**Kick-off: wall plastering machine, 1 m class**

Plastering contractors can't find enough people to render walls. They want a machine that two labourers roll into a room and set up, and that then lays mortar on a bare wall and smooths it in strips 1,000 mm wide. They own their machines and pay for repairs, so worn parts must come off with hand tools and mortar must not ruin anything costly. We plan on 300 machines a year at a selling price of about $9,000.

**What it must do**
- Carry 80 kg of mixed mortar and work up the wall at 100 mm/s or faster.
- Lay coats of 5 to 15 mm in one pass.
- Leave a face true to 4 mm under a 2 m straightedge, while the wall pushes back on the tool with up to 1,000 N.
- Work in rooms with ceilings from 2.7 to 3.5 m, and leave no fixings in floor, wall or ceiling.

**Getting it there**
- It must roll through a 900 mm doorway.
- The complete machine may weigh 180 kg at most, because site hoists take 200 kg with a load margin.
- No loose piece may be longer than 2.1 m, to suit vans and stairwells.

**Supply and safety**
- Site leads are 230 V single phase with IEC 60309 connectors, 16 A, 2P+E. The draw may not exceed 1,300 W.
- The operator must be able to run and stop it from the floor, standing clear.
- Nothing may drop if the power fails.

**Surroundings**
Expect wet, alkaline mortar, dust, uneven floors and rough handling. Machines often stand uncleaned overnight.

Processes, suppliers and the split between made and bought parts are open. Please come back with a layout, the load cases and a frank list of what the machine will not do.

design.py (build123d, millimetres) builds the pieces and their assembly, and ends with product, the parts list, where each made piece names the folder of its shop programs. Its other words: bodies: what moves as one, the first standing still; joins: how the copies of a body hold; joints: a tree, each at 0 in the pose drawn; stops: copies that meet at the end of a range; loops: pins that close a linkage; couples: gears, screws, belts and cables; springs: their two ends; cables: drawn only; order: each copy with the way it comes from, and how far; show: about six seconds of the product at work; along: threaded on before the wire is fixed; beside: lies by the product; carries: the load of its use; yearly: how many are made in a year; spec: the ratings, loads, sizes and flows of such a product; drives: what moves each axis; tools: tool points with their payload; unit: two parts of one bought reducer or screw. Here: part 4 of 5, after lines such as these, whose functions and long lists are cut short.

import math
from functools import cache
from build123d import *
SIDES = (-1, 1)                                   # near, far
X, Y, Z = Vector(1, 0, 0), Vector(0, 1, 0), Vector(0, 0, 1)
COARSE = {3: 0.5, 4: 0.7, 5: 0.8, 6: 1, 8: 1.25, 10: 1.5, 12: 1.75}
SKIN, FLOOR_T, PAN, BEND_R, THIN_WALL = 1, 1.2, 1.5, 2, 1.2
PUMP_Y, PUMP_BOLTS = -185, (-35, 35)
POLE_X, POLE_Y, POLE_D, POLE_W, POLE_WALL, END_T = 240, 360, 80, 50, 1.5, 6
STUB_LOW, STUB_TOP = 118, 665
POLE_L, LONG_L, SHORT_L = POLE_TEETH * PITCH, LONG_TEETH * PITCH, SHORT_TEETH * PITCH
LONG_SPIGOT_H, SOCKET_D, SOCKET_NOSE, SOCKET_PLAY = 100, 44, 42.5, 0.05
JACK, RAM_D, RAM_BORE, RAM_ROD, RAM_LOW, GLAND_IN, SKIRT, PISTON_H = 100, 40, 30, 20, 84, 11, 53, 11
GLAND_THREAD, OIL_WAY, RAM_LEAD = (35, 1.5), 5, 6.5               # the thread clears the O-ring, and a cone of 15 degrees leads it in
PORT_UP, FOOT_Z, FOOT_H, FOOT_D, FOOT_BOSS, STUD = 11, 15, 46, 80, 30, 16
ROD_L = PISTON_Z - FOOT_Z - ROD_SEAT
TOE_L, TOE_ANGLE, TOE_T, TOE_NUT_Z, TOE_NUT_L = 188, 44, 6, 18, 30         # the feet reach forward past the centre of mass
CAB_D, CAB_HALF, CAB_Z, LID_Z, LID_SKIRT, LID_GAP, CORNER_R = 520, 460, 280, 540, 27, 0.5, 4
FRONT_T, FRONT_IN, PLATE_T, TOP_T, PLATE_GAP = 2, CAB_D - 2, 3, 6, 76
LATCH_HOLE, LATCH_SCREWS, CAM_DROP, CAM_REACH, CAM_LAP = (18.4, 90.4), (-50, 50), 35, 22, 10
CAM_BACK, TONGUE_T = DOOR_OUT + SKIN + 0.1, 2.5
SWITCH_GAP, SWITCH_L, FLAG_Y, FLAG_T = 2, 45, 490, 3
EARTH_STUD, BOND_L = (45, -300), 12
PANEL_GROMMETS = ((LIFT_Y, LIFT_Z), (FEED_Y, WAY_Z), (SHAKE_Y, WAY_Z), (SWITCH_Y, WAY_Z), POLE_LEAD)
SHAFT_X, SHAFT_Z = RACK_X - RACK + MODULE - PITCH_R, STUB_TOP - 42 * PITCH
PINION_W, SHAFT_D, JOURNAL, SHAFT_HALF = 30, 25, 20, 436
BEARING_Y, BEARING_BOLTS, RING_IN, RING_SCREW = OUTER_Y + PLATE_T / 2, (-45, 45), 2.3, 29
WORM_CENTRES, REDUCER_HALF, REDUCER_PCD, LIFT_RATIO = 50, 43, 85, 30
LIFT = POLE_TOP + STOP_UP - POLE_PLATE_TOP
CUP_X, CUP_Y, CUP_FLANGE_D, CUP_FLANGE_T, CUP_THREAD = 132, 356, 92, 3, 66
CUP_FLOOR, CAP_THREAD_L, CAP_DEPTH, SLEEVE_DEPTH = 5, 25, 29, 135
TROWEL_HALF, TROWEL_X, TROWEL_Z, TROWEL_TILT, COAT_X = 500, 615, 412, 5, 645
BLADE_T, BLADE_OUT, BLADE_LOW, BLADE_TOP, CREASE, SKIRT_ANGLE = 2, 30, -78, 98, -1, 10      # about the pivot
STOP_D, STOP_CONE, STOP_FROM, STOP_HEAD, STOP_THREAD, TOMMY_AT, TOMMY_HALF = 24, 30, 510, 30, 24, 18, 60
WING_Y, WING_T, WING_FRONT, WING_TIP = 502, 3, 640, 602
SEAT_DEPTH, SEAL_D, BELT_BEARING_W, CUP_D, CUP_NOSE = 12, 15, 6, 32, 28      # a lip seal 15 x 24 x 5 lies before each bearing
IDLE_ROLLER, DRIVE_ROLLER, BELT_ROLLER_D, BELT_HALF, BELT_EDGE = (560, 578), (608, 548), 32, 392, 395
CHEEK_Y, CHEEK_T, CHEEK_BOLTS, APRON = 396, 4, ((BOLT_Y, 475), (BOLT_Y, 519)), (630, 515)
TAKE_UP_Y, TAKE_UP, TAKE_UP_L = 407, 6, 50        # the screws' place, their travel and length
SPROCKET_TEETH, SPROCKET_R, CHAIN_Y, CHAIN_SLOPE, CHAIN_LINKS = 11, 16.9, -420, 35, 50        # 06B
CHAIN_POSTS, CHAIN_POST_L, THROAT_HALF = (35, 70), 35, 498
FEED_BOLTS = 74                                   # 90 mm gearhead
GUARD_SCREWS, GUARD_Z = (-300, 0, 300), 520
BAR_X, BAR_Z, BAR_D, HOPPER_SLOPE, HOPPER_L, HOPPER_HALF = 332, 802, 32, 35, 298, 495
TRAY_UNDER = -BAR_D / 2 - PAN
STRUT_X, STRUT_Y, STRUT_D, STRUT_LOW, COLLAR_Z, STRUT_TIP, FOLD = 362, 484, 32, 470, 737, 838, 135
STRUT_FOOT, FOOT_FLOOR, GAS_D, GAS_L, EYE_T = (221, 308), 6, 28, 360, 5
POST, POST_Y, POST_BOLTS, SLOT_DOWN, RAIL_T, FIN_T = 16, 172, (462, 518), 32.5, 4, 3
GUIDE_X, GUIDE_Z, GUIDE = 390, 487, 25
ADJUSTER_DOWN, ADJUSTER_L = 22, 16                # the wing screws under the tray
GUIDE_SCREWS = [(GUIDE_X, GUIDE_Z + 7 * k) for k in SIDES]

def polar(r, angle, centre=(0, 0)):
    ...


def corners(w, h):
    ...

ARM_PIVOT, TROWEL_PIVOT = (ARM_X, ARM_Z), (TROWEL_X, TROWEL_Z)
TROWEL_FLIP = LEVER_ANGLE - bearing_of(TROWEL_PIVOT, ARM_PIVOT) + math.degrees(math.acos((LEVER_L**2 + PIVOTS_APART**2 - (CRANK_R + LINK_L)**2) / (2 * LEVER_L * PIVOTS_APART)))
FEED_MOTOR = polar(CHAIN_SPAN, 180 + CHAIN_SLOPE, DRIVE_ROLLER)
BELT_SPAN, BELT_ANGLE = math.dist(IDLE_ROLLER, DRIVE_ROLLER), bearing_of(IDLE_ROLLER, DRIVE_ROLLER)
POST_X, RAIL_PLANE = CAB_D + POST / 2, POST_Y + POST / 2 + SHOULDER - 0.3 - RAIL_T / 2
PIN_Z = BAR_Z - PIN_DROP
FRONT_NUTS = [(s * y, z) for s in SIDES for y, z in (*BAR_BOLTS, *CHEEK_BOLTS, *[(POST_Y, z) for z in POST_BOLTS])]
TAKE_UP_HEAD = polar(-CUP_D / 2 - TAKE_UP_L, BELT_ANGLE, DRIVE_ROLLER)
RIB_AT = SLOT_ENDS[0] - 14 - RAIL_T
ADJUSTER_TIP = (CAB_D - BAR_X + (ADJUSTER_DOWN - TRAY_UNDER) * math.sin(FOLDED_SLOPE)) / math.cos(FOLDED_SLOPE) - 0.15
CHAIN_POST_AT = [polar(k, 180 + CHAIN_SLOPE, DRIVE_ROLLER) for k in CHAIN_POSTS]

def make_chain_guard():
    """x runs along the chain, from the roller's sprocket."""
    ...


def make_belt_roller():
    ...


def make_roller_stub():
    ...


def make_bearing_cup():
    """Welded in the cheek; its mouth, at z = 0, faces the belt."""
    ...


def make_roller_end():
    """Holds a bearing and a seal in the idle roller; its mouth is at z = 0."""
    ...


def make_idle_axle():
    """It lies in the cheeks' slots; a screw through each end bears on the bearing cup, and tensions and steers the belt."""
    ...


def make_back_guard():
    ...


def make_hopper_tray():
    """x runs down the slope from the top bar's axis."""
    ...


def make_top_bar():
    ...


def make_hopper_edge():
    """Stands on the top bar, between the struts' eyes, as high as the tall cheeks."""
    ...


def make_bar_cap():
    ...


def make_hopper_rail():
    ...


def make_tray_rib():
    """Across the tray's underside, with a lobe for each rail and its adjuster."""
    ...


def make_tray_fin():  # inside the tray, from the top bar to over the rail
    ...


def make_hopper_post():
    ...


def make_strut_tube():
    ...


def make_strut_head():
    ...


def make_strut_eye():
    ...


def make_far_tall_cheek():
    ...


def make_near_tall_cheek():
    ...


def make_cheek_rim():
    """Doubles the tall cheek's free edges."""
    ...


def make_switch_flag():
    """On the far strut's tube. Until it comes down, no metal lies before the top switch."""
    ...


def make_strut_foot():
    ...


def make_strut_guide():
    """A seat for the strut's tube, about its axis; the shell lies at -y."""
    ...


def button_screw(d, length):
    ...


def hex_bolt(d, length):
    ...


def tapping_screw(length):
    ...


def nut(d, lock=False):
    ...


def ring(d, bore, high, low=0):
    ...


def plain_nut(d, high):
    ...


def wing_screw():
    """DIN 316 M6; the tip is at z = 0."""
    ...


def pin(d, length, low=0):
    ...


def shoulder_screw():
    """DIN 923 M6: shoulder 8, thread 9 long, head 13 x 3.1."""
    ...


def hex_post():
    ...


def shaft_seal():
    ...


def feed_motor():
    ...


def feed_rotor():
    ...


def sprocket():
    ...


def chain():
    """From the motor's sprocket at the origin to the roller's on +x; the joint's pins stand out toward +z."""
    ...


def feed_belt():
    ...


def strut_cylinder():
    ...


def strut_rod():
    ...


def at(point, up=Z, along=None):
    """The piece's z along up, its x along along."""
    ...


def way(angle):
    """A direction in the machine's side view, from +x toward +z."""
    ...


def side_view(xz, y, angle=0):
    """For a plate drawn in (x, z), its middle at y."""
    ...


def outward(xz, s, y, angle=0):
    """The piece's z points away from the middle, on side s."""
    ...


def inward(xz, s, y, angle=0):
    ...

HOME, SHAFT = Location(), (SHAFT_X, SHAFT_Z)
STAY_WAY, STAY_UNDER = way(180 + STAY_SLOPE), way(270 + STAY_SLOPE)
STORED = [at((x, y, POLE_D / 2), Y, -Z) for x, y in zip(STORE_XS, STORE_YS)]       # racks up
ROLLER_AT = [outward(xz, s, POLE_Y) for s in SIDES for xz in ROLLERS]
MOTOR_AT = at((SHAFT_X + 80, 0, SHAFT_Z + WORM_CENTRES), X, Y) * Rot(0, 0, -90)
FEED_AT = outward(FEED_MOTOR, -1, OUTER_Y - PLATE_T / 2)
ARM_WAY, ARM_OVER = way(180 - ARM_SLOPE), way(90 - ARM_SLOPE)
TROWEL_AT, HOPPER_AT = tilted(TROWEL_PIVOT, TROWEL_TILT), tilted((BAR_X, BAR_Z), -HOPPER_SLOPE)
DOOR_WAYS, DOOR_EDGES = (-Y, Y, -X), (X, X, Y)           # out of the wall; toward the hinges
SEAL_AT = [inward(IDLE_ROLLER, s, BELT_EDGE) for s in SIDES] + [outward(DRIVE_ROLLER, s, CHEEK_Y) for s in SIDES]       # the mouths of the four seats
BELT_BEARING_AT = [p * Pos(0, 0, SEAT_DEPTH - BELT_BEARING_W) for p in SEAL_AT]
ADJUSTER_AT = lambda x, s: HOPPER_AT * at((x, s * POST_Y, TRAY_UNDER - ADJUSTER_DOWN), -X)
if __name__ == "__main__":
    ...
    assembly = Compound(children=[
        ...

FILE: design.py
        *[side_view(xz, 0) * make_belt_roller() for xz in (IDLE_ROLLER, DRIVE_ROLLER)],  # Belt roller
        *[p * make_roller_end() for p in SEAL_AT[:2]],  # Roller end
        side_view(IDLE_ROLLER, 0, BELT_ANGLE) * make_idle_axle(),  # Idle axle-1
        *[inward(IDLE_ROLLER, s, CHEEK_Y) * ring(SEAL_D, 12.2, 7) for s in SIDES],  # Seal sleeve
        *[at((TAKE_UP_HEAD[0], s * TAKE_UP_Y, TAKE_UP_HEAD[1]), -way(BELT_ANGLE), Y) * hex_bolt(5, TAKE_UP_L) for s in SIDES],  # Take-up screw
        *[outward(DRIVE_ROLLER, s, BELT_HALF, -90) * make_roller_stub() for s in SIDES],  # Roller stub
        *[p * make_bearing_cup() for p in SEAL_AT[2:]],  # Bearing cup
        *[p * ring(16, 12, BELT_BEARING_W) for p in BELT_BEARING_AT],  # Belt bearing inner
        *[p * ring(24, 16.1, BELT_BEARING_W) for p in BELT_BEARING_AT],  # Belt bearing outer
        *[p * shaft_seal() for p in SEAL_AT],  # Belt seal
        side_view(IDLE_ROLLER, 0, BELT_ANGLE) * feed_belt(),  # Feed belt-1
        FEED_AT * feed_motor(),  # Feed motor-1
        FEED_AT * Rot(0, 0, -90) * feed_rotor(),  # Feed rotor-1
        *[FEED_AT * Pos(x, y, PLATE_T) * hex_bolt(6, 12) for x, y in corners(FEED_BOLTS, FEED_BOLTS)],  # Feed motor screw
        *[side_view(xz, CHAIN_Y, -90) * sprocket() for xz in (FEED_MOTOR, DRIVE_ROLLER)],  # Sprocket
        *[side_view(xz, CHAIN_Y, -90) * at((11, 0, 9), X) * pin(5, 6, -6) for xz in (FEED_MOTOR, DRIVE_ROLLER)],  # Set screw
        side_view(FEED_MOTOR, CHAIN_Y, CHAIN_SLOPE) * chain(),  # Chain-1
        *[outward(xz, -1, CHEEK_Y + CHEEK_T) * hex_post() for xz in CHAIN_POST_AT],  # Chain post
        outward(DRIVE_ROLLER, -1, CHEEK_Y + CHEEK_T, CHAIN_SLOPE) * make_chain_guard(),  # Chain guard-1
        *[outward(xz, -1, CHEEK_Y + CHEEK_T + CHAIN_POST_L + PAN) * button_screw(5, 8) for xz in CHAIN_POST_AT],  # Chain guard screw
        HOME * make_back_guard(),  # Back guard-1
        *[at((CAB_D + SKIN, y, GUARD_Z), X) * tapping_screw(9.5) for y in GUARD_SCREWS],  # Guard screw
        # hopper
        HOPPER_AT * make_hopper_tray(),  # Hopper tray-1
        side_view((BAR_X, BAR_Z), 0) * make_top_bar(),  # Top bar-1
        Location((BAR_X, 0, BAR_Z)) * make_hopper_edge(),  # Hopper edge-1
        *[outward((BAR_X, BAR_Z), s, HOPPER_HALF) * make_bar_cap() for s in SIDES],  # Bar cap
        *[side_view((BAR_X, BAR_Z), s * RAIL_PLANE, -HOPPER_SLOPE) * make_hopper_rail() for s in SIDES],  # Hopper rail
        HOPPER_AT * at((RIB_AT, 0, TRAY_UNDER), X) * make_tray_rib(),  # Tray rib-1
        *[ADJUSTER_AT(ADJUSTER_TIP, s) * wing_screw() for s in SIDES],  # Tray adjuster
        *[ADJUSTER_AT(RIB_AT, s) * plain_nut(6, 3.2) for s in SIDES],  # Adjuster nut
        *[side_view((BAR_X, BAR_Z), s * RAIL_PLANE, -HOPPER_SLOPE) * make_tray_fin() for s in SIDES],  # Tray fin
        *[Location((POST_X, s * POST_Y, PIN_Z)) * make_hopper_post() for s in SIDES],  # Hopper post
        *[at((CAB_D + POST, s * POST_Y, z), X) * button_screw(6, 25) for s in SIDES for z in POST_BOLTS],  # Post screw
        *[outward((POST_X, PIN_Z), s, POST_Y + POST / 2) * shoulder_screw() for s in SIDES],  # Rail pin
        *[Location((STRUT_X, s * STRUT_Y, COLLAR_Z)) * make_strut_tube() for s in SIDES],  # Strut tube
        *[Location((STRUT_X, s * STRUT_Y, COLLAR_Z)) * make_strut_head() for s in SIDES],  # Strut head
        *[side_view((BAR_X, BAR_Z), s * STRUT_Y) * make_strut_eye() for s in SIDES],  # Strut eye
        HOME * make_near_tall_cheek(),  # Near tall cheek-1
        HOME * make_far_tall_cheek(),  # Far tall cheek-1
        *[side_view((0, 0), s * (WING_Y - BLADE_T - 1)) * make_cheek_rim() for s in SIDES],  # Cheek rim
        side_view((0, 0), FLAG_Y + FLAG_T / 2) * make_switch_flag(),  # Switch flag-1
        *[Location((STRUT_X, s * STRUT_Y, STRUT_FOOT[0])) * make_strut_foot() for s in SIDES],  # Strut foot
        *[Location((STRUT_X, s * STRUT_Y, STRUT_FOOT[0] + FOOT_FLOOR)) * strut_cylinder() for s in SIDES],  # Strut cylinder
        *[Location((STRUT_X, s * STRUT_Y, STRUT_FOOT[0] + FOOT_FLOOR)) * strut_rod() for s in SIDES],  # Strut rod
        *[at((STRUT_X, s * STRUT_Y, STRUT_FOOT[0]), -Z) * nut(8, True) for s in SIDES],  # Strut nut
        *[at((STRUT_X, s * STRUT_Y, GUIDE_Z), Z * s) * make_strut_guide() for s in SIDES],  # Strut guide
        *[outward(xz, s, CAB_HALF + GUIDE) * tapping_screw(32) for s in SIDES for xz in GUIDE_SCREWS],  # Guide screw
    ])


# ======== product ========

def n(name, *numbers):
    """Names of copies: n("Pin", 1, 2)."""
    return [f"{name}-{k}" for k in numbers]


def every(name, count):
    return n(name, *range(1, count + 1))


def share(name, index, each):
    """The index-th run of 'each' copies."""
    return n(name, *range(index * each + 1, (index + 1) * each + 1))


def one(index, *names):
    return [f"{name}-{index + 1}" for name in names]


def put(copies, way=Z, travel=60):
    return {"put": [copies] if isinstance(copies, str) else copies, "from": list(way), "travel": travel}


def led(copies, *moves):
    return {"put": [copies] if isinstance(copies, str) else copies, "path": [list(m) for m in moves]}


def built(name, steps, way=Z, travel=60, path=None):
    """A group that is built aside and then put in."""
    return [{"group": name, "steps": steps}, led("@" + name, *path) if path else put("@" + name, way, travel)]


def both(steps):
    """The steps for the near side, then for the far side; steps takes the side's index and its outward direction."""
    return [step for i, s in enumerate(SIDES) for step in steps(i, Y * s)]


def named(steps):
    return [c for step in steps for c in (named(step["steps"]) if "group" in step else step["put"]) if c[0] != "@"]


def male(d, z0, z1, pitch=None):
    return {"male": True, "d": d, "pitch": pitch or COARSE[d], "from": [0, 0, z0], "to": [0, 0, z1]}


def female(d, start, end, pitch=None):
    return {"male": False, "d": d, "pitch": pitch or COARSE[d], "from": list(start), "to": list(end)}


STEEL, SHEET, STAINLESS, ACETAL = "mild steel S235", "steel DC01", "stainless steel 304", "acetal (POM)"
YELLOW, BLACK, ZINC, BRIGHT = "#dcb542 paint", "black paint", "zinc steel", "stainless steel"
MADE = {
    (STEEL, BLACK): ["Rear beam", "Front beam", "Side rail", "Stay lug", "Strap tab", "Guide tab", "Gauge arm", "Gauge sleeve", "Small sleeve", "Stub sleeve", "Castor sleeve",
                     "Pole plate", "Arm lug"],
    (STEEL, ZINC): ["Gauge bar", "Short sleeve", "Stay tube", "Stay end", "Stay spike", "Roller axle", "Pinion spacer", "Top stop", "Pad plate"],
    ("structural steel S355", ZINC): ["Top spigot", "Prop tube"],
    (STEEL, "blackened steel"): ["Jack foot", "Foot toe", "Toe guide"],
    ("cast iron", "blackened steel"): ["Ram gland", "Piston"],
    (STEEL, "#8a8d90 paint"): ["Cross tube", "Inner plate", "Outer plate", "Top plate", "Reducer plate", "Panel rib"],
    (SHEET, "#8a8d90 paint"): ["Cable bridge"],
    (SHEET, YELLOW): ["Floor pan", "Front panel", "Vent hood", "Shell", "Lid", "Side door", "Rear door"],
    (SHEET, BLACK): ["Lever well"],
    ("galvanised steel DX51D", ZINC): ["Control plate", "Stub shim"],
    (STAINLESS, BRIGHT): ["Stub tube", "Pole tube", "Long extension tube", "Short extension tube", "Spigot plate", "Socket plate", "Ram plate", "Spigot", "Long spigot", "Socket",
                          "Mount plate", "Stub shoe", "Tie strap", "Ram barrel", "Ram cap",
                          "Cup flange", "Arm sleeve", "Arm rest", "Arm tube", "Pad socket", "Roller pad", "Arm shaft", "Crank", "Near wing", "Far wing", "Wing bar", "Pivot ring",
                          "Trowel blade", "Trowel stiffener", "Trowel bracket", "Trowel stub", "Trowel lever", "Trip handle", "Stop screw", "Tommy bar", "Spring seat", "Spring cup",
                          "Screed", "Screed arm", "Near belt cheek", "Far belt cheek", "Chute", "Belt roller", "Roller stub", "Roller end", "Idle axle", "Bearing cup", "Back guard",
                          "Hopper tray", "Top bar", "Hopper edge", "Bar cap", "Hopper rail", "Tray rib", "Tray fin", "Chain guard", "Hopper post", "Strut tube", "Strut head", "Strut eye",
                          "Near tall cheek", "Far tall cheek", "Cheek rim", "Switch flag", "Strut foot"],
    ("steel C45", "blackened steel"): ["Pinion shaft", "Stub rack", "Pole rack", "Long extension rack", "Short extension rack"],
    ("alloy steel 42CrMo4", "blackened steel"): ["Pinion"],
    ("steel C45", "chrome"): ["Ram rod"],
    ("spring steel", "blackened steel"): ["Ram spring"],
    ("spring steel", ZINC): ["Trowel spring"],
    ("phosphor bronze", "bronze"): ["Bush", "Trowel bush"],
    ("aluminium 6061-T6", "brass"): ["Grease cup", "Grease cap"],
    ("aluminium 5052-H32", "aluminium"): ["Rating plate"],
    (ACETAL, "white plastic"): ["Guide roller", "Front roller", "Strut guide"],
    (ACETAL, "black plastic"): ["Stay grip"],
    ("acrylic", "#262626 plastic"): ["Door window"],
    ("rubber NBR", "black rubber"): ["Pole wiper"],
    ("FR4", "green"): ["Relay board"],
}
# The vibrators shake the whole head: every screw and stud without a lock nut is set with thread locker, but for the hand screws and grease caps.
STANDARD = {
    "ISO4017 M6x12": ["Lever bolt", "Cheek bolt", "Wing bolt", "Feed motor screw"], "ISO4017 M6x30": ["Bar bolt"],
    "ISO4017 M8x16": ["Bar end bolt", "Reducer bolt"], "ISO4017 M8x20": ["Strap bolt"], "ISO4017 M8x40": ["Spring screw"], "ISO4017 M5x50": ["Take-up screw"], "ISO4762 M8x25": ["Foot screw"],
    "ISO4017 M8x50": ["Buffer bolt", "Stay bolt"], "ISO4017 M8x60": ["Gauge bolt"], "ISO4017 M10x25": ["Bearing bolt"], "ISO4017 M10x60": ["Stub bolt"],
    "ISO4762 M3x5": ["Latch screw"], "ISO4762 M3x6": ["Board screw"], "ISO4762 M6x12": ["Screed bolt"], "ISO4762 M6x16": ["Vibrator screw"],
    "ISO4762 M6x20": ["Seat screw"], "ISO4762 M8x60": ["Pump bolt"], "ISO7380 M5x8": ["Feeler screw", "Tongue screw", "Chain guard screw"], "ISO7380 M6x10": ["Shell screw", "Lid screw"],
    "ISO7380 M6x16": ["Pole plate screw", "Earth stud"], "ISO7380 M6x25": ["Post screw"], "ISO4026 M5x6": ["Set screw"],
    "TAPPING 4.2x9.5": ["Control plate screw", "Rail screw", "Guard screw", "Receiver screw"], "TAPPING 4.2x13": ["Inlet screw"], "TAPPING 4.2x32": ["Guide screw"],
    "ISO7040 M6": ["Earth nut"], "ISO4026 M6x6": ["Ring screw"], "ISO4035 M6": ["Adjuster nut"], "ISO4035 M10": ["Levelling nut"],
    "ISO7040 M8": ["Gauge nut", "Stay nut", "Strap nut", "Strut nut"], "ISO7040 M10": ["Stub nut"], "ISO7040 M12": ["Castor nut"], "NYLON M8": ["Stay washer"],
    "CLINCH M6": ["Pan nut", "Panel nut", "Lid nut", "Trowel nut"], "STANDOFF M3x8": ["Standoff"], "ISO2338 8x16": ["Pole dowel"], "ISO2338 5x24": ["Arm pin"],
    "BEARING 6001": ["Roller bearing inner", "Roller bearing outer"], "BEARING 6901": ["Belt bearing inner", "Belt bearing outer"],
    "ORING 25x2.5": ["Piston seal"], "FOOT 20x2": ["Rest pad"], "GLAND M12": ["Cable gland"],
}
CASTOR, PUMP, VALVE = "swivel castor 128 mm, 120 kg, stem M12", "hydraulic foot pump 40 bar with tank, check and relief valve", "hand lever release valve 40 bar, with a check valve for each ram, tank port and spring return"
WINCH = "worm gearbox size 50, 30:1, with single-phase brake motor 230 V 750 W 1400 rpm, brake 8 N m with fast cut-off rectifier"
FEEDER, SHAKER = "gear motor 230 V 60 W, 25:1, 56 rpm", "sealed vibration motor 230 V 30 W 2800 rpm"
STRUT, LINK, FEELER = "gas spring 28/14, stroke 135, 250 N", "gas spring 22/10 with screwed eyes, stroke 60, 700 N", "fixed castor with 60 mm nylon wheel"
UNIT_BEARING, HINGE, LATCH, INLET = "flange bearing UCFL204", "weld-on pin hinge 10 x 50", "flush cabinet lock with key and cam", "inlet IEC 60309 230 V 16 A 2P+E"
REMOTE = "industrial radio hand transmitter with latching stop button, up, down and feed keys, and its cells"
UNITS = {    # name: what is bought, finish, material, grams, threads
    "Tube plug": ("ribbed plug for 40 x 40 tube", "black plastic", "HDPE", 7),
    "Eye bolt": ("eye bolt M8 x 38", ZINC, "steel", 45, male(8, 0, -38)),
    "Castor stem": (CASTOR, ZINC, "steel", 200, male(12, 0, 56)),
    "Castor fork": (CASTOR, ZINC, "steel", 330),
    "Castor wheel": (CASTOR, "#35333b plastic", "PA6", 320),
    "Buffer": ("rubber buffer 30 x 70, 70 Shore A, M8", "black rubber", "rubber", 65, female(8, (0, 0, 0), (0, 0, 14))),
    "Stay knob": ("knurled thumb screw M5 x 14", "black plastic", "PA6", 9, male(5, 0, 14)),
    "Pump": (PUMP, BLACK, "aluminium", 2100, female(8, (-32, -40, -22), (-20, -40, -22)), *[female(8, (0, k, 0), (0, k, -16)) for k in PUMP_BOLTS]),
    "Relief knob": ("relief valve knob M8", "#b3202a plastic", "PA6", 10, male(8, 0, -10)),
    "Clamp screw": ("clamping screw M6 with grip", BRIGHT, "stainless steel", 14, male(6, 0, 12)),
    "Clamp nut": ("weld nut DIN 929 M6", BRIGHT, "stainless steel", 3, female(6, (0, 0, 0), (0, 0, 5))),
    "Bearing nut": ("weld nut DIN 929 M10", "steel", "steel", 10, female(10, (0, 0, 0), (0, 0, 8))),
    "Stop nut": ("self-locking weld nut M12", BRIGHT, "stainless steel", 14, female(12, (0, 0, 0), (0, 0, 10))),
    "Wing weld nut": ("weld nut DIN 929 M6", BRIGHT, "stainless steel", 3, female(6, (0, 0, 0), (0, 0, 5))),
    "Spring nut": ("weld nut DIN 929 M8", YELLOW, "steel", 5, female(8, (0, 0, 0), (0, 0, 6.5))),
    "Toe nut": ("coupling nut DIN 6334 M10 x 30", "blackened steel", "steel", 36, female(10, (0, 0, 0), (0, 0, TOE_NUT_L))),
    "Levelling foot": ("levelling foot 36 mm, M10 x 50", ZINC, "steel", 68, male(10, 12, 58)),
    "Lock pin": ("ball lock pin 8 x 40", BRIGHT, "stainless steel", 40),
    "Axle bolt": ("serrated flange bolt DIN 6921 M6 x 16", ZINC, "steel", 7, male(6, 0, -16)),
    "Tray adjuster": ("wing screw DIN 316 M6 x 16", BRIGHT, "stainless steel", 12, male(6, 0, ADJUSTER_L)),
    "Seal sleeve": ("spacer ring 12.2 x 15 x 7", BRIGHT, "stainless steel", 3),
    "Belt seal": ("radial shaft seal 15 x 24 x 5", "black rubber", "rubber NBR", 3),
    "Scraper lip": ("clip-on rubber lip profile for 2 mm sheet, 790 long", "black rubber", "rubber EPDM", 60),
    "Side gasket": ("self-adhesive closed-cell foam gasket 6 x 3", "black rubber", "foam", 3),
    "Rear gasket": ("self-adhesive closed-cell foam gasket 6 x 3", "black rubber", "foam", 4),
    "Bond stud": ("weld stud ISO 13918 PT M6 x 12", "copper", "steel", 3, male(6, 0.8, BOND_L)),
    "Chain post": ("hexagon standoff M5 x 35, male and female", BRIGHT, "stainless steel", 14, male(5, 0, -6), female(5, (0, 0, CHAIN_POST_L), (0, 0, CHAIN_POST_L - 10))),
    "Axle spacer": ("spacer ring 12.2 x 16 x 5", ZINC, "steel", 3),
    "Wiper spacer": ("spacer ring 6.4 x 12 x 3", ZINC, "steel", 2),
    "Cable tie": ("cable tie 2.5 mm on adhesive mount", "white plastic", "PA6", 1),
    "Small cable tie": ("cable tie 2.5 mm on adhesive mount", "white plastic", "PA6", 1),
    "Wide cable tie": ("cable tie 3.6 mm on adhesive mount", "white plastic", "PA6", 1),
    "Pedal": (PUMP, "#2e2e2a paint", "steel", 200),
    "Release valve": (VALVE, BLACK, "aluminium", 520),
    "Release lever": (VALVE, "#7d765c paint", "aluminium", 130),
    "Hose fitting": ("hose fitting M10 x 1 taper for 6 mm hose, with thread sealant", ZINC, "steel", 22, male(10, 0, -8, 1)),
    "Ceiling pad": ("rubber pad 76 x 6", "black rubber", "rubber", 33),
    "Reducer": (WINCH, "#3b6ea5 paint", "aluminium", 2500, *[female(8, (x, REDUCER_HALF, z), (x, REDUCER_HALF - 14, z)) for x, z in [polar(REDUCER_PCD / 2, a) for a in range(45, 360, 90)]]),
    "Worm wheel": (WINCH, "bronze", "bronze", 900),
    "Lift motor": (WINCH, "#3b6ea5 paint", "aluminium", 7000),
    "Lift rotor": (WINCH, "steel", "steel", 3600),
    "Reducer key": ("parallel key DIN 6885 A 8 x 7 x 70", "steel", "steel", 30),
    "Pinion key": ("parallel key DIN 6885 A 6 x 6 x 28", "steel", "steel", 8),
    "Flange bearing": (UNIT_BEARING, "#3f6b52 paint", "cast iron", 340),
    "Flange bearing ring": (UNIT_BEARING, "steel", "steel", 100, female(6, (-JOURNAL / 2, 0, RING_SCREW), (-14.8, 0, RING_SCREW))),
    "DIN rail": ("DIN rail 35 x 7.5", ZINC, "steel", 120),
    "Breaker": ("circuit breaker C10 with 30 mA residual-current trip, 230 V, rail clip", "#e4e4e0 plastic", "PA6", 190),
    "Power supply": ("power supply 230 V to 24 V 30 W, rail clip", "#4a4d52 plastic", "PC", 120),
    "Contactor": ("contactor 230 V 12 A, coil 24 V 3 W, with interlock contact, rail clip", "#d8d8d4 plastic", "PA6", 200),
    "Overload relay": ("overload relay 4 to 6 A with automatic reset, rail clip", "#3a3a3a plastic", "PA6", 150),
    "Fuse holder": ("fuse holder 10 x 38 with fuse 2 A aM, rail clip", "#e4e4e0 plastic", "PA6", 60),
    "Terminals": ("terminal block 6 x 2.5 mm2 with earth, rail clip", "#9a9a96 plastic", "PA6", 60),
    "Grommet": ("grommet 22 mm", "black rubber", "rubber", 2),
    "Inlet grommet": ("grommet 22 mm", "black rubber", "rubber", 2),
    "Line grommet": ("grommet 9 mm", "black rubber", "rubber", 1),
    "Limit switch": ("inductive proximity switch M12 x 1, 24 V, NPN NC, 4 mm on all metals", "chrome", "brass", 25, male(12, 0, -SWITCH_L, 1)),
    "Pole switch": ("inductive proximity switch M12 x 1, 24 V, NPN NO, 4 mm on all metals", "chrome", "brass", 25, male(12, 0, -SWITCH_L, 1)),
    "Receiver": ("industrial radio receiver 24 V, with a stop relay that opens when the link is lost, and three key relays", "#4a4d52 plastic", "PC", 130),
    "Aerial": ("stub aerial, M12 x 1, with coaxial lead", "black rubber", "rubber", 18, male(12, 0, -10, 1)),
    "Aerial nut": ("lock nut M12 x 1", "chrome", "brass", 4, female(12, (0, 0, 0), (0, 0, 4), 1)),
    "Remote": (REMOTE, "#dcb542 plastic", "PA6", 190),
    "Remote stop": (REMOTE, "#b3202a plastic", "PA6", 8),
    "Switch nut": ("lock nut M12 x 1", "chrome", "brass", 4, female(12, (0, 0, 0), (0, 0, 4), 1)),
    "Gland nut": ("gland lock nut M12 x 1.5", "chrome", "brass", 4, female(12, (0, 0, 0), (0, 0, 4), 1.5)),
    "Power inlet": (INLET, "#f0efe8 plastic", "PA6", 190),
    "Inlet collar": (INLET, "#4a4fb5 plastic", "PA6", 40),
    "Hinge pin": (HINGE, YELLOW, "steel", 18),
    "Hinge socket": (HINGE, YELLOW, "steel", 14),
    "Latch": (LATCH, "#d9d9dc paint", "zinc", 110, *[female(3, (0, k, 0), (0, k, 4.4)) for k in LATCH_SCREWS]),
    "Latch spindle": (LATCH, "#6d2a30 paint", "zinc", 18, female(5, (0, 0, -CAM_BACK - 2.2), (0, 0, 7.8 - CAM_BACK))),
    "Latch tongue": ("cam for cabinet latch, 35 mm", ZINC, "steel", 12),
    "Stop button": ("latching emergency stop button 22 mm, 24 V, NC", "#b3202a plastic", "PA6", 45, male(22, 0, -14, 1)),
    "Button": ("push button 22 mm, 24 V, NO", "#ececec plastic", "PA6", 28, male(22, 0, -14, 1)),
    "Feed button": ("latching push button 22 mm, 24 V, NC", "#ececec plastic", "PA6", 28, male(22, 0, -14, 1)),
    "Button nut": ("ring nut M22 x 1", "black plastic", "PA6", 2, female(22, (0, 0, 0), (0, 0, 6), 1)),
    "Feeler fork": (FEELER, ZINC, "steel", 110),
    "Feeler roller": (FEELER, "#efefe2 plastic", "PA6", 65),
    "Link eye": (LINK, "chrome", "steel", 70),
    "Link cylinder": (LINK, "#2c2c2c paint", "steel", 130),
    "Link rod": (LINK, "chrome", "steel", 110),
    "Link pin": ("shoulder screw DIN 923 M6 x 12", BRIGHT, "stainless steel", 10, male(6, 0, -9)),
    "Rail pin": ("shoulder screw DIN 923 M6 x 12", BRIGHT, "stainless steel", 10, male(6, 0, -9)),
    "Lever washer": ("washer DIN 440 M6", BRIGHT, "stainless steel", 5),
    "Vibrator": (SHAKER, "#3b6ea5 paint", "aluminium", 950),
    "Vibrator rotor": (SHAKER, "steel", "steel", 420),
    "Feed belt": ("endless conveyor belt 790 x 2, 220 long", "#2f5a3a rubber", "rubber", 400),
    "Feed motor": (FEEDER, "#55595e paint", "aluminium", 2500, *[female(6, (x, y, 0), (x, y, -14)) for x, y in corners(FEED_BOLTS, FEED_BOLTS)]),
    "Feed rotor": (FEEDER, "steel", "steel", 700),
    "Sprocket": ("sprocket 06B, 11 teeth, bore 12", "blackened steel", "steel", 60, female(5, (6, 0, 9), (12.7, 0, 9))),
    "Chain": ("roller chain 06B, 50 links", "blackened steel", "steel", 130),
    "Strut cylinder": (STRUT, "#1c1c1c paint", "steel", 480, male(8, 0, -16)),
    "Strut rod": (STRUT, "chrome", "steel", 240, male(8, COLLAR_Z - 16 - STRUT_FOOT[0], COLLAR_Z - 6 - STRUT_FOOT[0])),
}
pieces = {name: {"folder": name.lower().replace(" ", "_"), "material": material, "finish": finish} for (material, finish), names in MADE.items() for name in names}
pieces |= {name: {"bought": size} for size, names in STANDARD.items() for name in names}
pieces["Trowel nut"] |= {"finish": BRIGHT, "material": "hardened stainless steel"}      # the kind that clinches in stainless sheet
pieces |= {name: {"bought": what, "finish": finish, "material": material, "grams": grams, **({"threads": threads} if threads else {})}
           for name, (what, finish, material, grams, *threads) in UNITS.items()}
for name, threads in {
    "Ram barrel": [female(GLAND_THREAD[0], (0, 0, 0), (0, 0, GLAND_IN + 3), GLAND_THREAD[1])], "Ram gland": [male(GLAND_THREAD[0], 3, GLAND_IN, GLAND_THREAD[1])],
    "Ram rod": [male(12, ROD_L + 4, ROD_L + STUD)], "Piston": [female(12, (0, 0, 0), (0, 0, STUD + 4))],
    "Grease cup": [male(12, -2, -13, 1), male(CUP_THREAD, 4, 24, 2)], "Grease cap": [female(CUP_THREAD, (0, 0, 0), (0, 0, CAP_THREAD_L), 2)],
    "Top plate": [female(12, (CUP_X, CUP_Y, -TOP_T / 2), (CUP_X, CUP_Y, TOP_T / 2), 1)], "Stop screw": [male(12, -3, -STOP_THREAD)],
}.items():
    pieces[name]["threads"] = threads

# ---- order of assembly
BLADE_BACK = -way(TROWEL_TILT)
DOWN_SLOPE, OFF_TRAY = way(-HOPPER_SLOPE), way(90 - HOPPER_SLOPE)
SPIGOTS = every("Spigot", 2) + every("Long spigot", 4)
POLE_TUBES, POLE_RACKS = [[c for kind in ("Pole", "Long extension", "Short extension") for c in every(f"{kind} {piece}", 2)] for piece in ("tube", "rack")]
ROLLER_NAMES = [c for i in range(2) for c in share("Guide roller", i, 2) + share("Front roller", i, 2)]
DOOR_LEAVES, DOOR_PLATES, GASKETS = ("Side door-1", "Side door-2", "Rear door-1"), ("Door window-1", "Door window-2", "Rating plate-1"), ("Side gasket-1", "Side gasket-2", "Rear gasket-1")
WINGS, BELT_CHEEKS = ("Near wing-1", "Far wing-1"), ("Near belt cheek-1", "Far belt cheek-1")
TALL_CHEEKS = ("Near tall cheek-1", "Far tall cheek-1")
DOOR_BUTTONS = ["Stop button-1", *every("Button", 2), "Feed button-1"]

base_steps = [
    put("Rear beam-1"), put(every("Side rail", 2), X), put("Front beam-1", X), put(every("Stay lug", 4), -X + Z),
    put(every("Strap tab", 2) + every("Guide tab", 2), -Z), put(every("Gauge arm", 2), X), put(every("Small sleeve", 6) + every("Castor sleeve", 4) + every("Gauge sleeve", 2)),
    *both(lambda i, out: [put(share("Stub sleeve", i, 2), out, 200)]),
    *both(lambda i, out: [
        put(share("Tube plug", i, 2), out, 20), put(one(i, "Stub shim"), out, 20),
        *built(f"stub {i}", [
            put(one(i, "Stub tube")),
            *built(f"barrel {i}", [put(one(i, "Ram barrel")), put(one(i, "Ram cap")), put(one(i, "Ram plate"), -Z)], -Z, 200),
            *built(f"stub top {i}", [put(one(i, "Spigot plate")), put(one(i, "Spigot"), -Z)]),
            put(one(i, "Stub rack"), -X), put(one(i, "Mount plate"), -out), put(one(i, "Stub shoe"), out), put(one(i, "Tie strap"), out),
            put(one(i, "Pole dowel")), put(one(i, "Hose fitting"), -out),
            *built(f"plunger {i}", [put(one(i, "Ram rod")), put(one(i, "Piston")), put(one(i, "Piston seal"))], -Z, 180),
            put(one(i, "Ram spring"), -Z, 220), put(one(i, "Ram gland"), -Z, 80)], out, 80),
        put(share("Stub bolt", i, 2), out, 70), put(share("Stub nut", i, 2), -out, 25), put(one(i, "Strap bolt"), out, 25), put(one(i, "Strap nut"), -out, 15),
        *built(f"foot {i}", [put(one(i, "Jack foot")), put(one(i, "Foot toe")), put(one(i, "Toe guide", "Toe nut")), put(one(i, "Levelling foot"), -Z),
                             put(one(i, "Levelling nut"), Z, 15)], -Z, 120), put(one(i, "Foot screw"), -Z, 40),
        *built(f"stay {i}", [put(one(i, "Stay tube")), put(one(3 * i + 2, "Short sleeve"), out), put(one(i, "Stay end"), STAY_WAY), put(one(i, "Stay spike"), STAY_WAY, 150),
                             put(one(i, "Stay grip"), STAY_WAY, 100), put(one(i, "Stay knob"), STAY_UNDER, 20)], STAY_WAY),
        *built(f"gauge {i}", [put(one(i, "Gauge bar")), put(share("Short sleeve", i, 3)[:2])], -Z),
        put(share("Stay washer", i, 2), -X, 40), put(one(i, "Stay bolt"), out), put(one(i, "Stay nut"), -out, 20)]),
    put(every("Gauge bolt", 2) + every("Eye bolt", 2), -Z, 70), put(every("Gauge nut", 4), Z, 20),
    put(every("Buffer", 4)), put(every("Buffer bolt", 4), -Z),
    *[put(one(k, "Castor stem", "Castor fork", "Castor wheel"), -Z, 70) for k in range(4)], put(every("Castor nut", 4), Z, 25),
    put(one(0, "Pump", "Pedal"), -Z), put("Relief knob-1", -X, 40), put(one(0, "Release valve", "Release lever")), put(every("Pump bolt", 2), Z, 70),
]
ROLLER_PATHS = ((Z * 30, X * -160), (X * -160,), (Z * 30, X * 110, Z * 260), (X * 110, Z * 120))

chassis_steps = [
    put("Floor pan-1"), *both(lambda i, out: [led(share("Pan nut", i, 3), -out * 8, Z * 80)]), put(every("Cross tube", 2)), put("Lever well-1", Z, 280),
    put(["Reducer plate-1", "Cable bridge-1"], Z, 200), put(every("Inner plate", 2), Z, 280),
    *both(lambda i, out: built(f"outer plate {i}", [put(one(i, "Outer plate")), put(share("Bearing nut", i, 2), -out, 20)], Z, 280)), put(every("Top plate", 2)),
    *built("front panel", [put("Front panel-1"), put(every("Panel nut", len(FRONT_NUTS)), -X), led("Lid nut-1", Z * -8, X * -40), put(every("Panel rib", 2), -X),
                           put(["Vent hood-1", *every("Spring nut", 2)], X)], X),
    put("Earth stud-1", -Z, 20), put("Earth nut-1", Z, 20), put(every("Cable tie", 4) + every("Wide cable tie", 2)),
    *[step for k in range(8) for out in [Y * SIDES[k // 4]] for step in [
        *built(f"guide roller {k}", [put(ROLLER_NAMES[k]), put(one(k, "Roller axle"), out, 80),
                                     put(one(2 * k, "Roller bearing inner", "Roller bearing outer"), out, 20),
                                     put(one(2 * k + 1, "Roller bearing inner", "Roller bearing outer"), -out, 20),
                                     put(one(2 * k, "Axle spacer"), out, 20), put(one(2 * k + 1, "Axle spacer"), -out, 20)], path=ROLLER_PATHS[k % 4]),
        led(one(2 * k, "Axle bolt"), out * -170, Z * 300), put(one(2 * k + 1, "Axle bolt"), out, 20)]],
    led(one(0, "Reducer", "Worm wheel", "Lift motor", "Lift rotor"), Y * -40, X * -35, Z * 260), put(every("Reducer bolt", 4), Y, 20),
    *built("pinion shaft", [put("Pinion shaft-1"), put(["Reducer key-1", *every("Pinion key", 2)], X, 20)], -Y, 900),
    led(one(0, "Feed motor", "Feed rotor"), Y * 42, X * -25, Z * 200), put(every("Feed motor screw", 4), -Y, 100),
    put("Switch nut-1", -Y, 10), led("Limit switch-1", Y * 32, Z * 300), led("Switch nut-2", Y * 25, Z * 300),
    *built("controls", [put("Control plate-1"), put(every("Standoff", 4), X, 12), put(every("Grommet", len(PANEL_GROMMETS)), -X, 30), put("DIN rail-1", -X), put(every("Rail screw", 2), -X, 20),
                        *[put(unit, -Y, 400) for unit in ("Terminals-1", "Contactor-3", "Fuse holder-1", "Overload relay-1", "Contactor-2", "Contactor-1", "Power supply-1", "Breaker-1")],
                        put(["Relay board-1", "Receiver-1", *n("Cable tie", 5, 6)], -X), put(every("Board screw", 4) + every("Receiver screw", 2), -X, 15)], Z, 300),
    put(every("Control plate screw", 3), -X, 110), put("Aerial-1", -Z, 15), led("Aerial nut-1", Z * 25, X * -80),
    led("Switch nut-5", Y * 25, Z * 60), led("Pole switch-1", Y * -50, Z * 100), led("Switch nut-6", Y * -35, Z * 100), put(every("Cable gland", 2), X, 15), led(every("Gland nut", 2), X * -45, Z * 300),
]
head_steps = [
    *both(lambda i, out: [put(one(i, "Pinion"), out, 120), put(one(i, "Pinion spacer"), out, 100), put(one(i, "Flange bearing", "Flange bearing ring"), out, 70),
                          put(share("Bearing bolt", i, 2), out, 80), put(one(i, "Ring screw"), -X, 180), put(one(i, "Line grommet"), out, 70)]),
    put(every("Hopper post", 2) + every("Wing bar", 2), X), put(every("Post screw", 4) + every("Bar bolt", 4) + ["Small cable tie-1"], X, 40),
    put("Back guard-1", X), put(every("Guard screw", 3), X, 15),
    *built("conveyor", [
        *built("idle roller", [put("Belt roller-1"), *both(lambda i, out: [put(one(i, "Roller end"), out, 20)]), put("Idle axle-1", Y, 860),
                               *both(lambda i, out: [put(one(i, "Belt bearing inner", "Belt bearing outer"), out, 40), put(one(i, "Belt seal"), out, 40), put(one(i, "Seal sleeve"), out, 40)])]),
        *built("drive roller", [put("Belt roller-2"), *both(lambda i, out: [put(one(i, "Roller stub"), out, 20)])]),
        put("Feed belt-1", Y, 860),
        *both(lambda i, out: built(f"belt cheek {i}", [put(BELT_CHEEKS[i]), put(one(i, "Bearing cup", "Chute"), out), put(one(i + 2, "Belt bearing inner", "Belt bearing outer"), -out, 20),
                                                        put(one(i + 2, "Belt seal"), -out, 10)], out, 50)),
        put(every("Take-up screw", 2), -way(BELT_ANGLE))], X, 140),
    put(every("Cheek bolt", 4), X, 16),
    put(every("Sprocket", 2), -Y, 22), put(every("Set screw", 2), -Z, 10), {"put": ["Chain-1"], "in_place": "opened"},
    put(every("Chain post", 2), -Y, 20), put("Chain guard-1", -Y), put(every("Chain guard screw", 2), -Y, 15),
    # The trowel is hung with its springs slack; the two screws behind the front panel then tension them, and let them off again for service.
    *built("trowel", [
        put("Trowel stiffener-1"), put(every("Trowel nut", 10), -BLADE_BACK, 10), put("Trowel blade-1", -BLADE_BACK), put("Scraper lip-1", way(90 + TROWEL_TILT), 20),
        *both(lambda i, out: built(f"trowel end {i}", [put(one(i, "Trowel bracket")), put(one(i, "Trowel stub"), out)], out, 30)),
        *[put(one(i, "Vibrator", "Vibrator rotor"), BLADE_BACK) for i in range(2)], put(every("Vibrator screw", 8), BLADE_BACK, 20),
        put(every("Spring seat", 2), BLADE_BACK), put(every("Seat screw", 2), BLADE_BACK, 25), put(every("Trowel spring", 2), -X, 30), put(every("Spring cup", 2), -X, 20),
        *both(lambda i, out: built(f"wing {i}", [put(WINGS[i]), put(one(i, "Pivot ring", "Stop nut"), -out), put(share("Wing weld nut", i, 2), X, 15), put(one(i, "Trowel bush"), out, 15)], out, 100))], X, 140),
    put(every("Wing bolt", 4), -X, 20), *both(lambda i, out: [put(one(i, "Bar end bolt"), out, 25)]),
    *both(lambda i, out: [
        *built(f"lever {i}", [put(one(i, "Trowel lever")), put(one(i, "Trip handle"), out)], out, 20), put(one(i, "Lever washer"), out, 10), put(one(i, "Lever bolt"), out, 20),
        *built(f"stop screw {i}", [put(one(i, "Stop screw")), put(one(i, "Tommy bar"), -way(17), 90)], out, 40)]),
    *both(lambda i, out: [led(one(i, "Spring screw"), X * -65, out * 100)]),
]
cover_steps = [
    *built("shell", [put("Shell-1"), put("Bond stud-1", X), put("Earth nut-2", X), *[put(share("Hinge pin", k, 2), out, 20) for k, out in enumerate(DOOR_WAYS)],
                     put("Inlet grommet-1", -X, 20), put(one(0, "Power inlet", "Inlet collar"), -X), put(every("Inlet screw", 4), -X, 20)], -X, 540),
    *both(lambda i, out: [put(one(i, "Shell screw"), out, 15), put(one(i, "Strut guide"), out), put(share("Guide screw", i, 2), out, 40)]),
    *[put(gasket, out, 20) for gasket, out in zip(GASKETS, DOOR_WAYS)], put("Limit switch-2", Y), put("Switch nut-3", Y, 10), put("Switch nut-4", -Y, 42),
    *[step for k, out in enumerate(DOOR_WAYS) for step in built(f"door {k}", [
        put(DOOR_LEAVES[k]), put(share("Hinge socket", k, 2), DOOR_EDGES[k], 20), *[put("Bond stud-2", -out)] * (k == 2),
        put(DOOR_PLATES[k], out),
        put(one(k, "Latch", "Latch spindle"), out), put(share("Latch screw", k, 2) + one(k, "Latch tongue"), -out, 30), put(one(k, "Tongue screw"), -out, 20),
        *([put(DOOR_BUTTONS, out), put([*every("Button nut", 4), "Cable tie-7"], -out), put("Earth nut-3", -out)] if k == 2 else [])], path=(Z * 17, out * 80))],
    *built("lid", [put("Lid-1"), put("Bond stud-3", -Z), put("Earth nut-4", -Z)], Z, 220), put("Lid screw-1", Z, 15),
    put([*every("Rest pad", 2), *every("Pole wiper", 2), *every("Cup flange", 2)], Z, 200), put(every("Wiper spacer", 8), Z, 20),
    *both(lambda i, out: built(f"pole plate {i}", [put(one(i, "Pole plate")), put(share("Arm lug", i, 2)), put(one(2 * i, "Bush"), out, 10), put(one(2 * i + 1, "Bush"), -out, 10)], Z, 200)),
    put(every("Pole plate screw", 8), Z, 20), put(every("Grease cup", 2)), put(every("Grease cap", 2)),
    *built("screed", [put("Screed-1"), put(every("Screed arm", 2), -X), *both(lambda i, out: [put(one(i, "Strut foot"), out)])], X, 320),
    *both(lambda i, out: [put(share("Screed bolt", i, 2), out, 20)]),
]
hopper_steps = [
    *built("hopper", [
        put("Hopper tray-1"), put("Top bar-1", OFF_TRAY), put("Hopper edge-1"), put(every("Tray fin", 2), DOWN_SLOPE, 320), put(every("Hopper rail", 2), -OFF_TRAY), put("Tray rib-1", -OFF_TRAY),
        put(every("Adjuster nut", 2), -DOWN_SLOPE, 10), put(every("Tray adjuster", 2), -DOWN_SLOPE, 25),
        *both(lambda i, out: [*built(f"strut {i}", [put(one(i, "Strut head")), put(one(i, "Strut tube"), -Z), put(one(i, "Strut eye"), -X),
                                                     put(TALL_CHEEKS[i], X), put(one(i, "Cheek rim"), -out), *[put("Switch flag-1", X)] * i], out, 40), put(one(i, "Bar cap"), out, 20)]),
        *[put(one(i, "Strut cylinder", "Strut rod"), -Z, 300) for i in range(2)]], Z, 400),
    put(every("Strut nut", 2), -Z, 20),
    *both(lambda i, out: [
        put(one(i, "Rail pin"), out, 20),
        *built(f"arm {i}", [put(one(i, "Arm sleeve")), put(one(i, "Arm rest"), -ARM_OVER), put(one(2 * i, "Clamp nut"), ARM_OVER), put(one(i, "Arm tube"), ARM_WAY, 110),
                            *built(f"feeler {i}", [put(one(i, "Roller pad")), put(one(i, "Pad socket"), -Z), put(one(2 * i + 1, "Clamp nut"), ARM_OVER, 10), put(one(i, "Feeler fork", "Feeler roller")),
                                                   put(share("Feeler screw", i, 4), Z, 12)], ARM_WAY),
                            put(share("Clamp screw", i, 2), ARM_OVER, 20)], ARM_WAY, 80),
        *built(f"arm shaft {i}", [put(one(i, "Arm shaft")), put(one(i, "Crank"), out, 15)], out, 70), put(one(i, "Arm pin"), ARM_OVER, 30),
        put(one(i, "Link eye", "Link cylinder", "Link rod"), out, 15), put(share("Link pin", i, 2), out, 25)]),
]


def socket_end(k, out):
    return built(f"socket {k}", [put(one(k, "Socket plate")), put(one(k, "Socket"), -out)], out, 120)


def spigot_end(k):
    return [*built(f"spigot {k}", [put(one(k, "Spigot plate")), put(SPIGOTS[k], Y, 120)], -Y), put(one(k, "Pole dowel"), -Y)]


pole_steps = [[put(POLE_TUBES[k]), *(socket_end(k, -Y) if k < 2 else spigot_end(k)), *socket_end(k + 2, Y), put(POLE_RACKS[k])] for k in range(6)]
kit_steps = [*[step for k, steps in enumerate(pole_steps) for step in built(f"pole {k + 1}", steps, Z if k < 4 else Y, 120)],
             *[step for i in range(2) for step in [
                 *built(f"pole top {i}", [put(one(i, "Top spigot")), put(one(i, "Top stop"), Y)], Y, 120),
                 *built(f"prop {i}", [put(one(i, "Prop tube")), put(one(i, "Pad plate"), Y), put(one(i, "Ceiling pad"), Y)], Y, 240), put(one(i, "Lock pin"))]],
             put(["Remote-1", "Remote stop-1"])]
cabinet_steps = chassis_steps + head_steps + cover_steps

# ---- bodies
SIDE_NAMES, DOOR_NAMES = ("near", "far"), ("near door", "far door", "rear door")
moving = {
    **{f"{side} jack": one(i, "Piston", "Piston seal", "Ram rod", "Jack foot", "Foot screw", "Foot toe", "Toe guide", "Toe nut", "Levelling foot", "Levelling nut") for i, side in enumerate(SIDE_NAMES)},
    **{f"{side} stay": one(i, "Stay tube", "Stay end", "Stay knob") + one(3 * i + 2, "Short sleeve") for i, side in enumerate(SIDE_NAMES)},
    **{f"{side} spike": one(i, "Stay spike", "Stay grip") for i, side in enumerate(SIDE_NAMES)},
    **{f"{side} gauge": one(i, "Gauge bar", "Eye bolt") + share("Short sleeve", i, 3)[:2] + one(2 * i + 1, "Gauge nut") for i, side in enumerate(SIDE_NAMES)},
    **{f"castor {k + 1}": one(k, "Castor fork") for k in range(4)}, **{f"wheel {k + 1}": one(k, "Castor wheel") for k in range(4)},
    "pedal": ["Pedal-1"], "release lever": ["Release lever-1"],
    **{f"pole {k + 1}": named(steps) for k, steps in enumerate(pole_steps)},
    **{f"{side} pole top": one(i, "Top spigot", "Top stop") for i, side in enumerate(SIDE_NAMES)},
    **{f"{side} prop": one(i, "Prop tube", "Pad plate", "Ceiling pad") for i, side in enumerate(SIDE_NAMES)},
    **{f"{side} lock pin": one(i, "Lock pin") for i, side in enumerate(SIDE_NAMES)},
    **{f"guide roller {k + 1}": [ROLLER_NAMES[k], *share("Roller bearing outer", k, 2)] for k in range(8)},
    "pinion shaft": ["Pinion shaft-1", "Worm wheel-1", "Reducer key-1", *[c for i in range(2) for c in one(i, "Pinion", "Pinion key", "Pinion spacer", "Flange bearing ring", "Ring screw")]],
    "lift rotor": ["Lift rotor-1"],
    **{door: [DOOR_LEAVES[k], DOOR_PLATES[k], *share("Hinge socket", k, 2),
              *one(k, "Latch"), *share("Latch screw", k, 2),
              *([*DOOR_BUTTONS, *every("Button nut", 4), "Bond stud-2", "Earth nut-3", "Cable tie-7"] if k == 2 else [])] for k, door in enumerate(DOOR_NAMES)},
    **{f"{door} latch": one(k, "Latch spindle", "Latch tongue", "Tongue screw") for k, door in enumerate(DOOR_NAMES)},
    # The arms' tubes can be drawn out at the clamp screws; they are listed as set
    **{f"{side} arm": [*one(i, "Arm sleeve", "Arm rest", "Arm tube", "Pad socket", "Roller pad", "Feeler fork", "Arm shaft", "Arm pin", "Crank"),
                       *share("Clamp screw", i, 2), *share("Clamp nut", i, 2), *share("Feeler screw", i, 4), *one(2 * i, "Link pin")] for i, side in enumerate(SIDE_NAMES)},
    **{f"{side} feeler": one(i, "Feeler roller") for i, side in enumerate(SIDE_NAMES)},
    # A link is a gas spring that gives at 700 N, more than the work puts on it, so it moves as one body
    **{f"{side} link": one(i, "Link eye", "Link cylinder", "Link rod") for i, side in enumerate(SIDE_NAMES)},
    "trowel": ["Trowel blade-1", "Trowel stiffener-1", "Scraper lip-1", *every("Trowel nut", 10), *every("Vibrator screw", 8), *n("Link pin", 2, 4),
               *[c for i in range(2) for c in one(i, "Trowel bracket", "Trowel stub", "Trowel lever", "Trip handle", "Lever washer", "Lever bolt", "Vibrator", "Spring seat", "Seat screw")]],
    **{f"{side} stop screw": one(i, "Stop screw", "Tommy bar") for i, side in enumerate(SIDE_NAMES)},
    **{f"{side} vibrator": one(i, "Vibrator rotor") for i, side in enumerate(SIDE_NAMES)},
    "idle roller": ["Belt roller-1", *[c for i in range(2) for c in one(i, "Roller end", "Belt bearing outer", "Belt seal")]],
    "feed": ["Belt roller-2", *every("Roller stub", 2), *n("Belt bearing inner", 3, 4), "Sprocket-2", "Set screw-2"],
    "feed rotor": ["Feed rotor-1", "Sprocket-1", "Set screw-1"],
    "struts": [*TALL_CHEEKS, "Switch flag-1", *[c for i in range(2) for c in one(i, "Cheek rim", "Strut tube", "Strut head", "Strut eye", "Strut rod")]],
    "hopper": ["Hopper tray-1", "Top bar-1", "Hopper edge-1", *every("Bar cap", 2), *every("Hopper rail", 2), "Tray rib-1", *every("Tray fin", 2), *every("Tray adjuster", 2), *every("Adjuster nut", 2)],
}
apart = {c for copies in moving.values() for c in copies}
bodies = {"base": [c for c in named(base_steps) if c not in apart], "cabinet": [c for c in named(cabinet_steps + hopper_steps) if c not in apart], **moving}


def pairs(how, *items):
    """Joins between copies of the same number, on both sides."""
    return [[*one(i, a, b), how] for a, b in items for i in range(2)]


def onto(how, host, copies):
    return [[c, host, how] for c in copies]


# Steel is MIG welded, stainless TIG welded; seams on thin sheet and along the racks' soft backs (309L filler) are stitched, and the sleeves' welds are dressed flush.
joins = [
    *onto("weld", "Rear beam-1", every("Side rail", 2) + every("Stay lug", 4) + every("Strap tab", 2)),
    *onto("weld", "Front beam-1", every("Side rail", 2) + every("Gauge arm", 2)),
    *[j for i, beam in enumerate(("Rear beam-1", "Front beam-1")) for j in [
        *onto("weld", beam, share("Castor sleeve", i, 2)), *onto("weld", f"Side rail-{i + 1}", share("Small sleeve", i, 2) + share("Stub sleeve", i, 2))]],
    *onto("weld", "Rear beam-1", n("Small sleeve", 5, 6)), ["Inlet grommet-1", "Shell-1", "snap"],
    *onto("press", "Rear beam-1", n("Tube plug", 1, 3)), *onto("press", "Front beam-1", n("Tube plug", 2, 4)),
    *pairs("weld", ("Stay end", "Stay tube"), ("Ram cap", "Ram barrel"), ("Ram plate", "Ram barrel"), ("Ram plate", "Stub tube"), ("Spigot plate", "Stub tube"),
           ("Stub rack", "Stub tube"), ("Mount plate", "Stub tube"), ("Stub shoe", "Stub tube"), ("Tie strap", "Stub shoe"), ("Top plate", "Inner plate"),
           ("Top plate", "Outer plate"), ("Arm rest", "Arm sleeve"), ("Pad socket", "Roller pad"), ("Crank", "Arm shaft"), ("Trowel stub", "Trowel bracket"),
           ("Trip handle", "Trowel lever"), ("Strut foot", "Screed arm"), ("Strut tube", "Strut head"), ("Strut eye", "Strut head"), ("Guide tab", "Side rail"), ("Gauge sleeve", "Gauge arm"),
           ("Foot toe", "Jack foot"), ("Toe guide", "Foot toe"), ("Toe nut", "Foot toe"), ("Top stop", "Top spigot"), ("Pad plate", "Prop tube")),
    *[j for i in range(2) for j in [*onto("weld", f"Gauge bar-{i + 1}", share("Short sleeve", i, 3)[:2]), [f"Short sleeve-{3 * i + 3}", f"Stay tube-{i + 1}", "weld"],
                                    [f"Clamp nut-{2 * i + 1}", f"Arm sleeve-{i + 1}", "weld"], [f"Clamp nut-{2 * i + 2}", f"Pad socket-{i + 1}", "weld"]]],
    *[[stud, host, "weld"] for stud, host in zip(every("Bond stud", 3), ("Shell-1", "Rear door-1", "Lid-1"))],
    *onto("glue", "Cable bridge-1", every("Cable tie", 4) + every("Wide cable tie", 2)), *onto("glue", "Control plate-1", n("Cable tie", 5, 6)),
    ["Cable tie-7", "Rear door-1", "glue"], ["Small cable tie-1", "Hopper post-2", "glue"],
    *pairs("press", ("Stay grip", "Stay spike"), ("Arm pin", "Arm sleeve"), ("Arm pin", "Arm shaft"), ("Tommy bar", "Stop screw")),
    *[[*pair, "glue"] for pair in zip(DOOR_PLATES, DOOR_LEAVES)], *onto("glue", "Shell-1", GASKETS), *pairs("glue", ("Ceiling pad", "Pad plate")), *onto("glue", "Lid-1", every("Rest pad", 2)),
    *[[spigot_copy, f"Spigot plate-{k + 1}", "weld"] for k, spigot_copy in enumerate(SPIGOTS)], *[[*one(k, "Pole dowel", "Spigot plate"), "press"] for k in range(6)],
    *[[*one(k, "Socket", "Socket plate"), "weld"] for k in range(8)],
    *[j for k in range(6) for j in onto("weld", POLE_TUBES[k], [POLE_RACKS[k], *one(k, "Socket plate" if k < 2 else "Spigot plate"), *one(k + 2, "Socket plate")])],
    *[j for k in range(6) for j in onto("weld", POLE_TUBES[k], [f"Socket-{k + 1}" if k < 2 else SPIGOTS[k], *one(k + 2, "Socket")])],      # plug welds
    *onto("weld", "Floor pan-1", ["Front panel-1", "Lever well-1", *every("Cross tube", 2)]), *onto("weld", "Front panel-1", ["Vent hood-1", *every("Outer plate", 2), *every("Panel rib", 2), *every("Spring nut", 2)]),
    *[j for tube_copy in every("Cross tube", 2) for j in onto("weld", tube_copy, ["Reducer plate-1", "Cable bridge-1", *every("Inner plate", 2), *every("Outer plate", 2)])],
    *onto("press", "Floor pan-1", every("Pan nut", 6)), *onto("press", "Front panel-1", ["Lid nut-1", *every("Panel nut", len(FRONT_NUTS))]),
    *onto("press", "Trowel stiffener-1", every("Trowel nut", 10)), *onto("press", "Control plate-1", every("Standoff", 4)), *onto("snap", "Control plate-1", every("Grommet", len(PANEL_GROMMETS))),
    *[j for k in range(8) for j in onto("press", ROLLER_NAMES[k], share("Roller bearing outer", k, 2)) + onto("press", f"Roller axle-{k + 1}", share("Roller bearing inner", k, 2))],
    *[j for i in range(2) for j in onto("weld", f"Outer plate-{i + 1}", share("Bearing nut", i, 2))],
    *onto("press", "Pinion shaft-1", ["Reducer key-1", *every("Pinion key", 2)]),
    *onto("clamp", "DIN rail-1", ["Breaker-1", "Power supply-1", "Overload relay-1", "Fuse holder-1", "Terminals-1", *every("Contactor", 3)]),
    *onto("weld", "Shell-1", every("Hinge pin", 6)),
    *[j for k, door in enumerate(DOOR_LEAVES) for j in onto("weld", door, share("Hinge socket", k, 2))],
    *[j for i in range(2) for j in [
        *onto("weld", f"Pole plate-{i + 1}", share("Arm lug", i, 2)), *onto("weld", WINGS[i], one(i, "Pivot ring", "Stop nut") + share("Wing weld nut", i, 2)),
        *onto("weld", BELT_CHEEKS[i], one(i, "Chute", "Bearing cup")), *onto("press", f"Roller end-{i + 1}", one(i, "Belt bearing outer", "Belt seal")),
        *onto("press", f"Bearing cup-{i + 1}", one(i + 2, "Belt bearing outer", "Belt seal")), *onto("press", f"Roller stub-{i + 1}", one(i + 2, "Belt bearing inner")),
        *onto("press", "Idle axle-1", one(i, "Belt bearing inner"))]],
    *[[*one(k, "Bush", "Arm lug"), "press"] for k in range(4)], *pairs("press", ("Trowel bush", "Pivot ring")), *pairs("snap", ("Line grommet", "Outer plate")),
    *onto("weld", "Belt roller-1", every("Roller end", 2)), *onto("weld", "Belt roller-2", every("Roller stub", 2)), ["Scraper lip-1", "Trowel blade-1", "clamp"],
    *onto("weld", "Trowel blade-1", ["Trowel stiffener-1", *every("Trowel bracket", 2)]), *onto("weld", "Screed-1", every("Screed arm", 2)),
    *onto("weld", "Hopper tray-1", ["Top bar-1", "Tray rib-1", *every("Hopper rail", 2), *every("Tray fin", 2)]), *onto("weld", "Tray rib-1", every("Hopper rail", 2)),
    *onto("weld", "Top bar-1", every("Bar cap", 2) + every("Tray fin", 2) + ["Hopper edge-1"]),
    *[j for i in range(2) for j in onto("weld", TALL_CHEEKS[i], one(i, "Strut head", "Cheek rim"))], ["Switch flag-1", "Strut tube-2", "weld"],
]


def hinge(name, on, where, axis, span=None, **more):
    return {"name": name, "type": "hinge", "on": on, "moves": name, "at": list(where), "axis": list(axis), **({"range": span} if span else {}), **more}


def point(xz, y=0):
    return [xz[0], y, xz[1]]


# A pole, the extensions that the room needs and the top are joined on the floor and set on their stub by hand; here the pole, and then the rest,
# is lifted, swung upright and lowered on a joint of its own
SWING, HOIST, PIN_OUT = Vector(1, -1, -1).normalized(), LONG_SPIGOT_H + 70, 44.2
pole_joints, ERECTED, erecting = [], {}, []
for k, stored in enumerate(STORED):
    shift = Vector(POLE_X, SIDES[k % 2] * POLE_Y, STUB_TOP + k // 2 * POLE_L) - stored.position
    rise, name = shift.dot(SWING) / SWING.Z, f"pole {k + 1}"
    shift -= Z * rise
    pole_joints.append({"name": name, "type": "turn-slide", "on": "base", "moves": name, "loose": True, "axis": list(Z), "about": list(SWING),
                        "at": list(stored.position + shift / 2 + SWING.cross(shift) / 2 / math.sqrt(3)),
                        "range": {"slide": [0, rise + HOIST], "turn": [0, 120]}, "after": {**ERECTED, f"{name}.slide": rise + HOIST}})
    erecting.append([{f"{name}.slide": rise + HOIST}, {f"{name}.turn": 120}, {f"{name}.slide": rise}])
    ERECTED |= {f"{name}.slide": rise, f"{name}.turn": 120}

joints = [
    *pole_joints,
    {"name": "lift", "type": "slide", "on": "base", "moves": "cabinet", "at": [POLE_X, 0, SHAFT_Z], "axis": list(Z), "range": [0, LIFT], "after": ERECTED},
    hinge("pinion shaft", "cabinet", point(SHAFT), Y), hinge("lift rotor", "cabinet", MOTOR_AT.position, X),
    *[hinge(f"guide roller {k + 1}", "cabinet", r.position, Y) for k, r in enumerate(ROLLER_AT)],
    hinge("feed", "cabinet", point(DRIVE_ROLLER), Y), hinge("idle roller", "cabinet", point(IDLE_ROLLER), Y), hinge("feed rotor", "cabinet", FEED_AT.position, Y),
    hinge("trowel", "cabinet", point(TROWEL_PIVOT), Y, [0, TROWEL_FLIP]),
    {"name": "hopper fold", "type": "slide", "on": "cabinet", "moves": "struts", "at": [STRUT_X, STRUT_Y, STRUT_LOW + 50], "axis": list(-Z), "range": [0, FOLD], "holds_by": ["Strut cylinder-2", "Strut rod-2"]},
    hinge("hopper", "struts", point((BAR_X, BAR_Z)), -Y, [0, HOPPER_SLOPE]),
